**Background**

Chip makers flatten wafers on a turning polyurethane pad fed with slurry. The pad soon glazes and clogs, and stops cutting. We need a pad conditioner disk: a round consumable tool that the polisher's arm presses on the pad, spins and sweeps across it to reopen the surface. Process engineers want steadier cutting and less debris from the disk.

**Goals**

- Cut the pad at 20 to 200 micrometres an hour, set by the arm's load.
- Last at least 40 hours on the pad.
- Cutting points in one plane within 0.02 mm.
- Only the cutting points touch the pad, even at full load. The pad yields at about 30 MPa.
- Works cost of 400 euros at most, at 2,000 disks a year.

**Constraints**

- Load 9 to 36 N in use, 60 N at most; drag about 0.6 of the load; 50 to 120 rpm.
- The holder has a flat seat 108 mm across with an 80 mm bore. The disk matches the seat's diameter.
- On a 96 mm circle the holder has three M3 screws, 120 degrees apart, standing 3 mm out (within 0.3) and tightened to 0.6 Nm. Midway between them are three 4 mm pins, standing 2.5 mm out. Disks are changed by hand.
- From seat to cutting points: 8 mm at most. Mass: 0.5 kg at most.
- Silica and ceria slurries of pH 2 to 11, hydrogen peroxide to 10 %, deionised water; 20 to 60 °C; kept wet between wafers.
- Nothing may flake or come loose. The wetted face has no hole or recess where slurry can dry.

The maker is a precision tooling firm with grinding, sheet cutting, milling, turning, furnace work, moulding, surface treatment and clean assembly. It buys castings, plastics, ceramics, abrasives and hardware from trade suppliers.

---

## What the pad and the arm ask for

The arm presses with up to 60 N, so the drag reaches 0.6 × 60 = 36 N. I size each joint for the case where one cutting element takes all of it. Speed hardly matters: at 120 rpm a 0.11 g element 40 mm out pulls with under 1 mN.

The harder demands are quiet ones. The points must share a plane, nothing may shed, and the joints must live through 20 to 60 °C in slurry.

## What does the cutting

| Option | In its favour | Against it |
|---|---|---|
| Diamond grit held in nickel plating | cheapest | uneven grit heights; grains can drop out; plating meets acid slurry |
| Full ring of engraved diamond, 6.7 mm wide on an 80 mm circle | most cutting points | about 1,680 mm² of diamond |
| Six engraved diamond tiles, 6.7 mm square | even points, no loose grains | must be levelled to each other |

I take the six tiles. They need 6 × 44.9 = 269 mm² of diamond, under a sixth of the ring, and the cost aim decides that. The tiles are single-crystal CVD diamond, bought already engraved. A reactor and a laser for 12,000 tiles a year would not suit that aim either.

## Points that bite at 9 N

Each tile has 11 × 11 pyramids at 0.6 mm pitch, so the disk has 726. Each point carries 9 / 726 = 12 mN at the lightest load and 83 mN at 60 N.

The flat on each point is 0.01 mm wide. On a 30 MPa pad, a 0.03 mm flat would carry 0.03² × 30 = 27 mN before it sank, so it would not bite at 9 N. The pyramids are 0.15 mm high on a 0.3 mm base. They sink about 5 micrometres at 9 N and 22 at 60 N, where the load divided by 30 MPa equals the pyramid's section. The floor between them then stays 0.13 mm off the pad, and 0.3 mm lanes let slurry and debris out.

## Holding diamond on steel

Diamond grows about 1 × 10⁻⁶ per kelvin and stainless steel 16 × 10⁻⁶. Brazing would lock in a difference of several hundred kelvin and put braze metal in the slurry. Clamps would leave crevices in the wetted face. I glue the tiles with a toughened epoxy paste, with a shear modulus of 500 MPa at most.

The glue line is 0.2 mm thick and cures at 40 °C, the middle of the service range, so it sees only 20 K either way. A tile's corner is 4.74 mm from its centre:

- Growth at the corner: 15 × 10⁻⁶ × 20 × 4.74 = 1.4 micrometres.
- Shear: 0.00142 / 0.2 × 500 = 3.6 MPa.
- Cured at 20 °C, the joint would see 40 K at the hot end and 7.1 MPa. A 0.1 mm glue line would also see 7.1 MPa.

I count on 2 to 5 MPa for lasting load, so both of those lose. Drag adds 36 / 44.9 = 0.8 MPa if one tile takes it all, or 0.13 MPa shared by six.

The squeezed-out glue forms a bead around each tile. It stands 0.8 mm proud at the middle of a side and covers the glue line at the corners, to keep slurry from creeping underneath. Its crest is level with the tile's top edge, 0.15 mm below the points.

## Getting 726 points into one plane

Lapping the points after bonding would blunt them. Tiles pressed hard onto the steel would pass every thickness error on to the points. Pockets would add recesses and still not level anything.

So the plate's front is plain and flat, and the glue takes up the errors. The points rest against one lapped flat while the glue cures, held 7.05 mm above the plate's back by a stop ring. A soft film 0.15 mm thick shields the points and levels the bead.

## A plate just deep enough for its screws

Aluminium would save mass but does not stand slurry from pH 2 to 11 without a coat, and a coat can flake. Stainless steel 316L needs only passivation.

The thickness follows from the screw holes, which must stay closed at the front:

- full thread to 3.4 mm deep, for screws that enter 3.3 mm at most;
- 1.0 mm for the lead of a bottoming tap;
- 0.8 mm of room under the tap;
- 0.8 mm of steel left.

That makes 6 mm. The holes are flat-bottomed, because a 140 degree drill point would go 0.45 mm deeper and leave only 0.35 mm. A 7 mm plate would bring the disk to 8.05 mm and 0.51 kg, over both limits.

The pin holes are 4.1 mm, so the disk slips on and off by hand. Pins and screws both repeat every 120 degrees, so however the disk seats, each screw meets a thread. Friction carries the torque. The drag makes 36 N × 0.04 m = 1.4 Nm. Each screw clamps with about 0.6 / (0.2 × 0.003) = 1,000 N, and three hold 3,000 × 0.15 × 0.048 = 22 Nm.

The tiles' centres lie on an 80 mm circle, over the edge of the holder's bore, so the load passes almost straight into the seat. The beads end 2.3 mm inside the threads, clear of the thin steel.

The steel face stands 1.05 mm behind the points. A bevel 4 mm wide and 0.7 mm deep keeps the rim from catching the pad. Tipped between two tiles, the disk can lean about 5.3 degrees before steel touches; a square rim would touch at 3.9.

## Pieces and how they are made

| Piece | Count | Material | Process | What it asks of the shape |
|---|---|---|---|---|
| Carrier plate | 1 | stainless steel 316L | slice of bar turned in two chuckings, holes drilled from the back, front blasted, back lapped, passivated | plain open faces; room under the tap; chamfered mouths |
| Epoxy bed | 6 | cast epoxy, toughened non-sag paste | metered, squeezed out by the tile, cured in the fixture | an even film; a bead below the points |
| Diamond segment | 6 | CVD diamond | bought, laser-engraved, back roughened to Ra 1 | square plate, straight rows, 0.85 mm overall within 0.01 |

At 2,000 a year, turned bar needs no tooling of its own. A casting would still need every face machined.

## Order of assembly

1. Clean and prime the plate's front and the tiles' backs.
2. Press six tiles, points first, through a stencil into the film on the lapped flat. Remove the stencil.
3. Lay the plate on its back inside the stop ring and meter six doses of about 20 mm³.
4. Lower the flat onto the ring. The glue swells out as the bead.
5. Cure at 40 °C, lift the flat and peel off the film.
6. Measure the points' heights, run the disk on a test pad, wash and pack it.

## Check against the brief

| Target | Verdict |
|---|---|
| Cut rate 20 to 200 micrometres an hour | to be tested |
| Life of 40 hours | to be tested |
| Points in one plane within 0.02 mm | fixture set for 0.01 mm; to be measured on each disk |
| Only points touch the pad | met by the sums: 0.13 mm clear at 60 N, 0.09 mm if one tile takes it all |
| Height 8 mm | met: 7.05 mm |
| Mass 0.5 kg | met: 54.2 cm³ of steel at 8 g/cm³ is 0.43 kg |
| Holder's seat, screws and pins | met: 108 mm across on a 108 mm seat; full thread to 3.4 mm deep for 3.3; pin holes reamed 3 mm deep for 2.5 |
| No hole or recess in the wetted face | met on the front; the 0.3 mm break on the back edge leaves a fine groove at the holder, which stays open: the break must shrink unless the buyer confirms that the rinse reaches it |
| Nothing loosens under load, heat and slurry | open: the glue must change, as below; then soak (slurries, 10 % peroxide, deionised water), cycle and shear a coupon of each glue batch |
| Cost 400 euros | not costed: tile prices and shop hours must be added up before release; served by small bought tiles, a plain turned plate and glued joints |

These weak spots stay open:

- **The glue is near its limit.** Where the film is thinnest, 0.17 mm if the plate is kept to 0.02 mm over size, the steel's growth gives 4.2 MPa. With all the drag on that tile it reaches 5.0 MPa, the top of what I count on. A paste with a shear modulus of 140 MPa would bring that down to 2.0 MPa, the bottom, so I must find a softer one. It must also keep its strength at 60 °C, where an epoxy cured at 40 °C can go soft. Shipping at 0 °C would also overload it, so the packed disk must be kept from the cold.
- **The lightest load is marginal.** At 9 N the points sink about 5 micrometres, less than the 10 allowed between them, so the lowest may not cut until the load rises. Either the fixture must hold the points within 5 micrometres, or the tiles need fewer points, which sink deeper.
- **The bead is thin at the corners**, about 0.1 mm proud at the steel and 0.05 mm at the tile's back, and needs inspection there; a bare corner calls for a larger dose.

design.py (build123d, millimetres) builds the pieces and their assembly, and ends with product, the parts list, where each made piece names the folder of its shop programs. Its other words: bodies: what moves as one, the first standing still; joins: how the copies of a body hold; order: each copy with the way it comes from, and how far; part_of: the larger machine; in_place: wound, tied or threaded where it sits; carries: the load of its use; yearly: how many are made in a year; spec: the ratings, loads, sizes and flows of such a product.

FILE: design.py
"""CMP pad conditioner: six diamond segments bonded to a stainless disk, lying with its cutting face up."""
from math import radians, tan

from build123d import *


# Carrier plate, blasted matt on face, bevel and rim, which also keys the epoxy
PLATE_D = 108
PLATE_T = 6
BEVEL_W = 4  # keeps the rim from catching the pad
BEVEL_H = 0.7
EDGE_BREAK = 0.3  # on the back edge

MOUNT_PCD = 96  # outside the holder's 80 clamp bore
SCREWS = 3
THREAD_D = 3  # ISO metric M3
THREAD_PITCH = 0.5
SCREW_ENTRY = 3  # the holder's screws stand this far out of its seat, within 0.3
THREAD_DEPTH = SCREW_ENTRY + 0.4  # full thread
TAP_LEAD = 2 * THREAD_PITCH  # the longest of a DIN 2197 form E bottoming tap
TAP_DEPTH = THREAD_DEPTH + TAP_LEAD
CORE_D = THREAD_D - THREAD_PITCH
CORE_DEPTH = TAP_DEPTH + 0.8  # flat-bottomed, so that the front stays closed
PINS = SCREWS  # however the disk seats on the pins, each screw meets a thread
PIN_START = 180 / SCREWS  # degrees, midway between the screws
PIN_D = 4  # the holder's ISO 2338 pins
PIN_PLAY = 0.1  # the disk slips on and off the pins by hand
PIN_HOLE_D = PIN_D + PIN_PLAY
PIN_DEPTH = 3
PILOT_D = PIN_HOLE_D - 0.2
PILOT_DEPTH = PIN_DEPTH + 0.6
DRILL_POINT = 140
PILOT_POINT = PILOT_D / 2 / tan(radians(DRILL_POINT / 2))
MOUTH = 0.2  # chamfer at each hole

# Diamond segments, each with a side toward the centre and a square grid of pyramids.
# The grower laps each tile to thickness, roughens its back, and engraves the tips last.
SEGMENTS = 6
SEGMENT_PCD = 80
SIDE = 6.7
SEGMENT_T = 0.7  # under the tips
TIP_ROWS = 11
TIP_PITCH = 0.6
TIP_H = 0.15
TIP_BASE = 0.3
TIP_FLAT = 0.01  # sharp enough to bite at the lightest load
TILE_TOLERANCE = 0.01  # either way, from the back to the tips

# Epoxy under each segment, and the bead that swells out along its sides
GLUE_T = 0.2  # takes up the steel's growth under the diamond
BEAD_R = 1.1  # at the middle of a side
BEAD_W = 0.8  # proud of the side
BEAD_H = GLUE_T + SEGMENT_T  # the film that shields the tips levels its crest at the segment's top edge
BEAD_PAST = 0.25  # beyond the corners

# The tips cure against one flat, parallel to the back; the epoxy takes up what plate and tiles are off
HEIGHT = PLATE_T + GLUE_T + SEGMENT_T + TIP_H
TIP_PLANE = 0.01  # all tips lie within this

RANGE_C = [20, 60]  # in service


def blind_hole(d, depth, drill_d, drill_depth, point=0):
    """A drilled hole along +z, tapped or reamed to d, with a chamfered mouth."""
    with BuildPart() as hole:
        with BuildSketch(Plane.XZ):
            Polygon((0, 0), (d / 2 + MOUTH, 0), (d / 2, MOUTH), (d / 2, depth), (drill_d / 2, depth),
                    (drill_d / 2, drill_depth), (0, drill_depth + point), align=None)
        revolve(axis=Axis.Z)
    return hole.part


def make_carrier_plate():
    r = PLATE_D / 2
    screw_hole = blind_hole(THREAD_D, TAP_DEPTH, CORE_D, CORE_DEPTH)
    pin_hole = blind_hole(PIN_HOLE_D, PIN_DEPTH, PILOT_D, PILOT_DEPTH, PILOT_POINT)
    with BuildPart() as plate:
        with BuildSketch(Plane.XZ):
            Polygon((0, 0), (r, 0), (r, PLATE_T - BEVEL_H), (r - BEVEL_W, PLATE_T), (0, PLATE_T), align=None)
        revolve(axis=Axis.Z)
        chamfer(plate.faces().sort_by(Axis.Z)[0].edges(), EDGE_BREAK)
        with PolarLocations(MOUNT_PCD / 2, SCREWS):
            add(screw_hole, mode=Mode.SUBTRACT)
        with PolarLocations(MOUNT_PCD / 2, PINS, PIN_START):
            add(pin_hole, mode=Mode.SUBTRACT)
    return plate.part


def make_diamond_segment():
    with BuildPart() as tip:
        with BuildSketch():
            Rectangle(TIP_BASE, TIP_BASE)
        with BuildSketch(Plane.XY.offset(TIP_H)):
            Rectangle(TIP_FLAT, TIP_FLAT)
        loft(ruled=True)
    with BuildPart() as segment:
        with BuildSketch():
            Rectangle(SIDE, SIDE)
        extrude(amount=SEGMENT_T)
        with Locations((0, 0, SEGMENT_T)), GridLocations(TIP_PITCH, TIP_PITCH, TIP_ROWS, TIP_ROWS):
            add(tip.part)
    return segment.part


def make_epoxy_bed():
    with BuildPart() as bead:
        with BuildSketch():
            Ellipse(BEAD_R, SIDE / 2 + BEAD_PAST)
            split(bisect_by=Plane.YZ)
        revolve(axis=Axis((0, 0, 0), (0, -1, 0)), revolution_arc=180)
    with BuildPart() as bed:
        with BuildSketch():
            Rectangle(SIDE, SIDE)
        extrude(amount=GLUE_T)
        with PolarLocations(SIDE / 2 + BEAD_W - BEAD_R, 4):
            add(bead.part)
        split(bisect_by=Plane.XY.offset(BEAD_H), keep=Keep.BOTTOM)
        with BuildSketch(Plane.XY.offset(GLUE_T)):
            Rectangle(SIDE, SIDE)
        extrude(amount=SEGMENT_T, mode=Mode.SUBTRACT)
    return bed.part


if __name__ == "__main__":
    plate, bed, segment = make_carrier_plate(), make_epoxy_bed(), make_diamond_segment()
    sites = [Pos(Z=PLATE_T) * site for site in PolarLocations(SEGMENT_PCD / 2, SEGMENTS)]
    assembly = Compound(children=[
        Location() * plate,  # Carrier plate-1
        *[site * bed for site in sites],  # Epoxy bed
        *[site * Pos(Z=GLUE_T) * segment for site in sites],  # Diamond segment
    ])

DOWNFORCE = 60  # newtons on the pad, at the most
DRAG = 0.6 * DOWNFORCE
BEDS = [f"Epoxy bed-{n + 1}" for n in range(SEGMENTS)]
DIAMONDS = [f"Diamond segment-{n + 1}" for n in range(SEGMENTS)]

product = {
    "name": "CMP diamond pad conditioner disk",
    "yearly": 2000,
    "part_of": "CMP wafer polisher",  # whose holder carries it face down on its own screws and pins, and spins it
    "pieces": {
        "Carrier plate": {"folder": "carrier_plate", "material": "stainless steel 316L", "finish": "matt stainless steel"},
        # A toughened, non-sag two-part epoxy paste that bears slurry
        "Epoxy bed": {"folder": "epoxy_bed", "material": "cast epoxy", "finish": "#d2d3d5 plastic"},
        "Diamond segment": {"bought": f"single-crystal CVD diamond conditioner tile {SIDE} x {SIDE} x {SEGMENT_T}, "
                                      f"{TIP_ROWS} x {TIP_ROWS} laser-engraved tips {TIP_H} high, back Ra 1",
                            "material": "CVD diamond", "finish": "#b4afad plastic", "grams": 0.11},
    },
    "bodies": {"disk": ["Carrier plate-1", *BEDS, *DIAMONDS]},
    "joins": [*[[bed, "Carrier plate-1", "glue"] for bed in BEDS],
              *[[diamond, bed, "glue"] for diamond, bed in zip(DIAMONDS, BEDS)]],
    "order": [{"put": ["Carrier plate-1"]},
              # Each bed goes on as a wet dose, and takes its shape when its segment is pressed in and levelled
              {"put": BEDS, "in_place": "poured"},
              {"put": DIAMONDS, "from": [0, 0, 1], "travel": 10}],
    "carries": [{"on": DIAMONDS, "newtons": DOWNFORCE}],
    "spec": {
        "size": [PLATE_D, PLATE_D, HEIGHT],
        "tip_plane": TIP_PLANE,
        "tile_tolerance": TILE_TOLERANCE,
        "grams": 430,
        "mates": [["Carrier plate-1", "gimbal holder seat", [0, 0, 0], [0, 0, -1]],
                  ["Carrier plate-1", f"M{THREAD_D}"],
                  ["Carrier plate-1", f"PCD {MOUNT_PCD}"],
                  ["Carrier plate-1", f"locating pins {PIN_D}"]],
        "wetted": ["Carrier plate-1", *BEDS, *DIAMONDS],
        "meets": ["silica slurry", "ceria slurry", "H2O2", "DI water"],
        "range_c": RANGE_C,
        "rpm": 120,
        "loads": [{"on": DIAMONDS[0], "newtons": DRAG, "way": [0, 1, 0]}],  # worst case: all the drag on one segment
    },
}
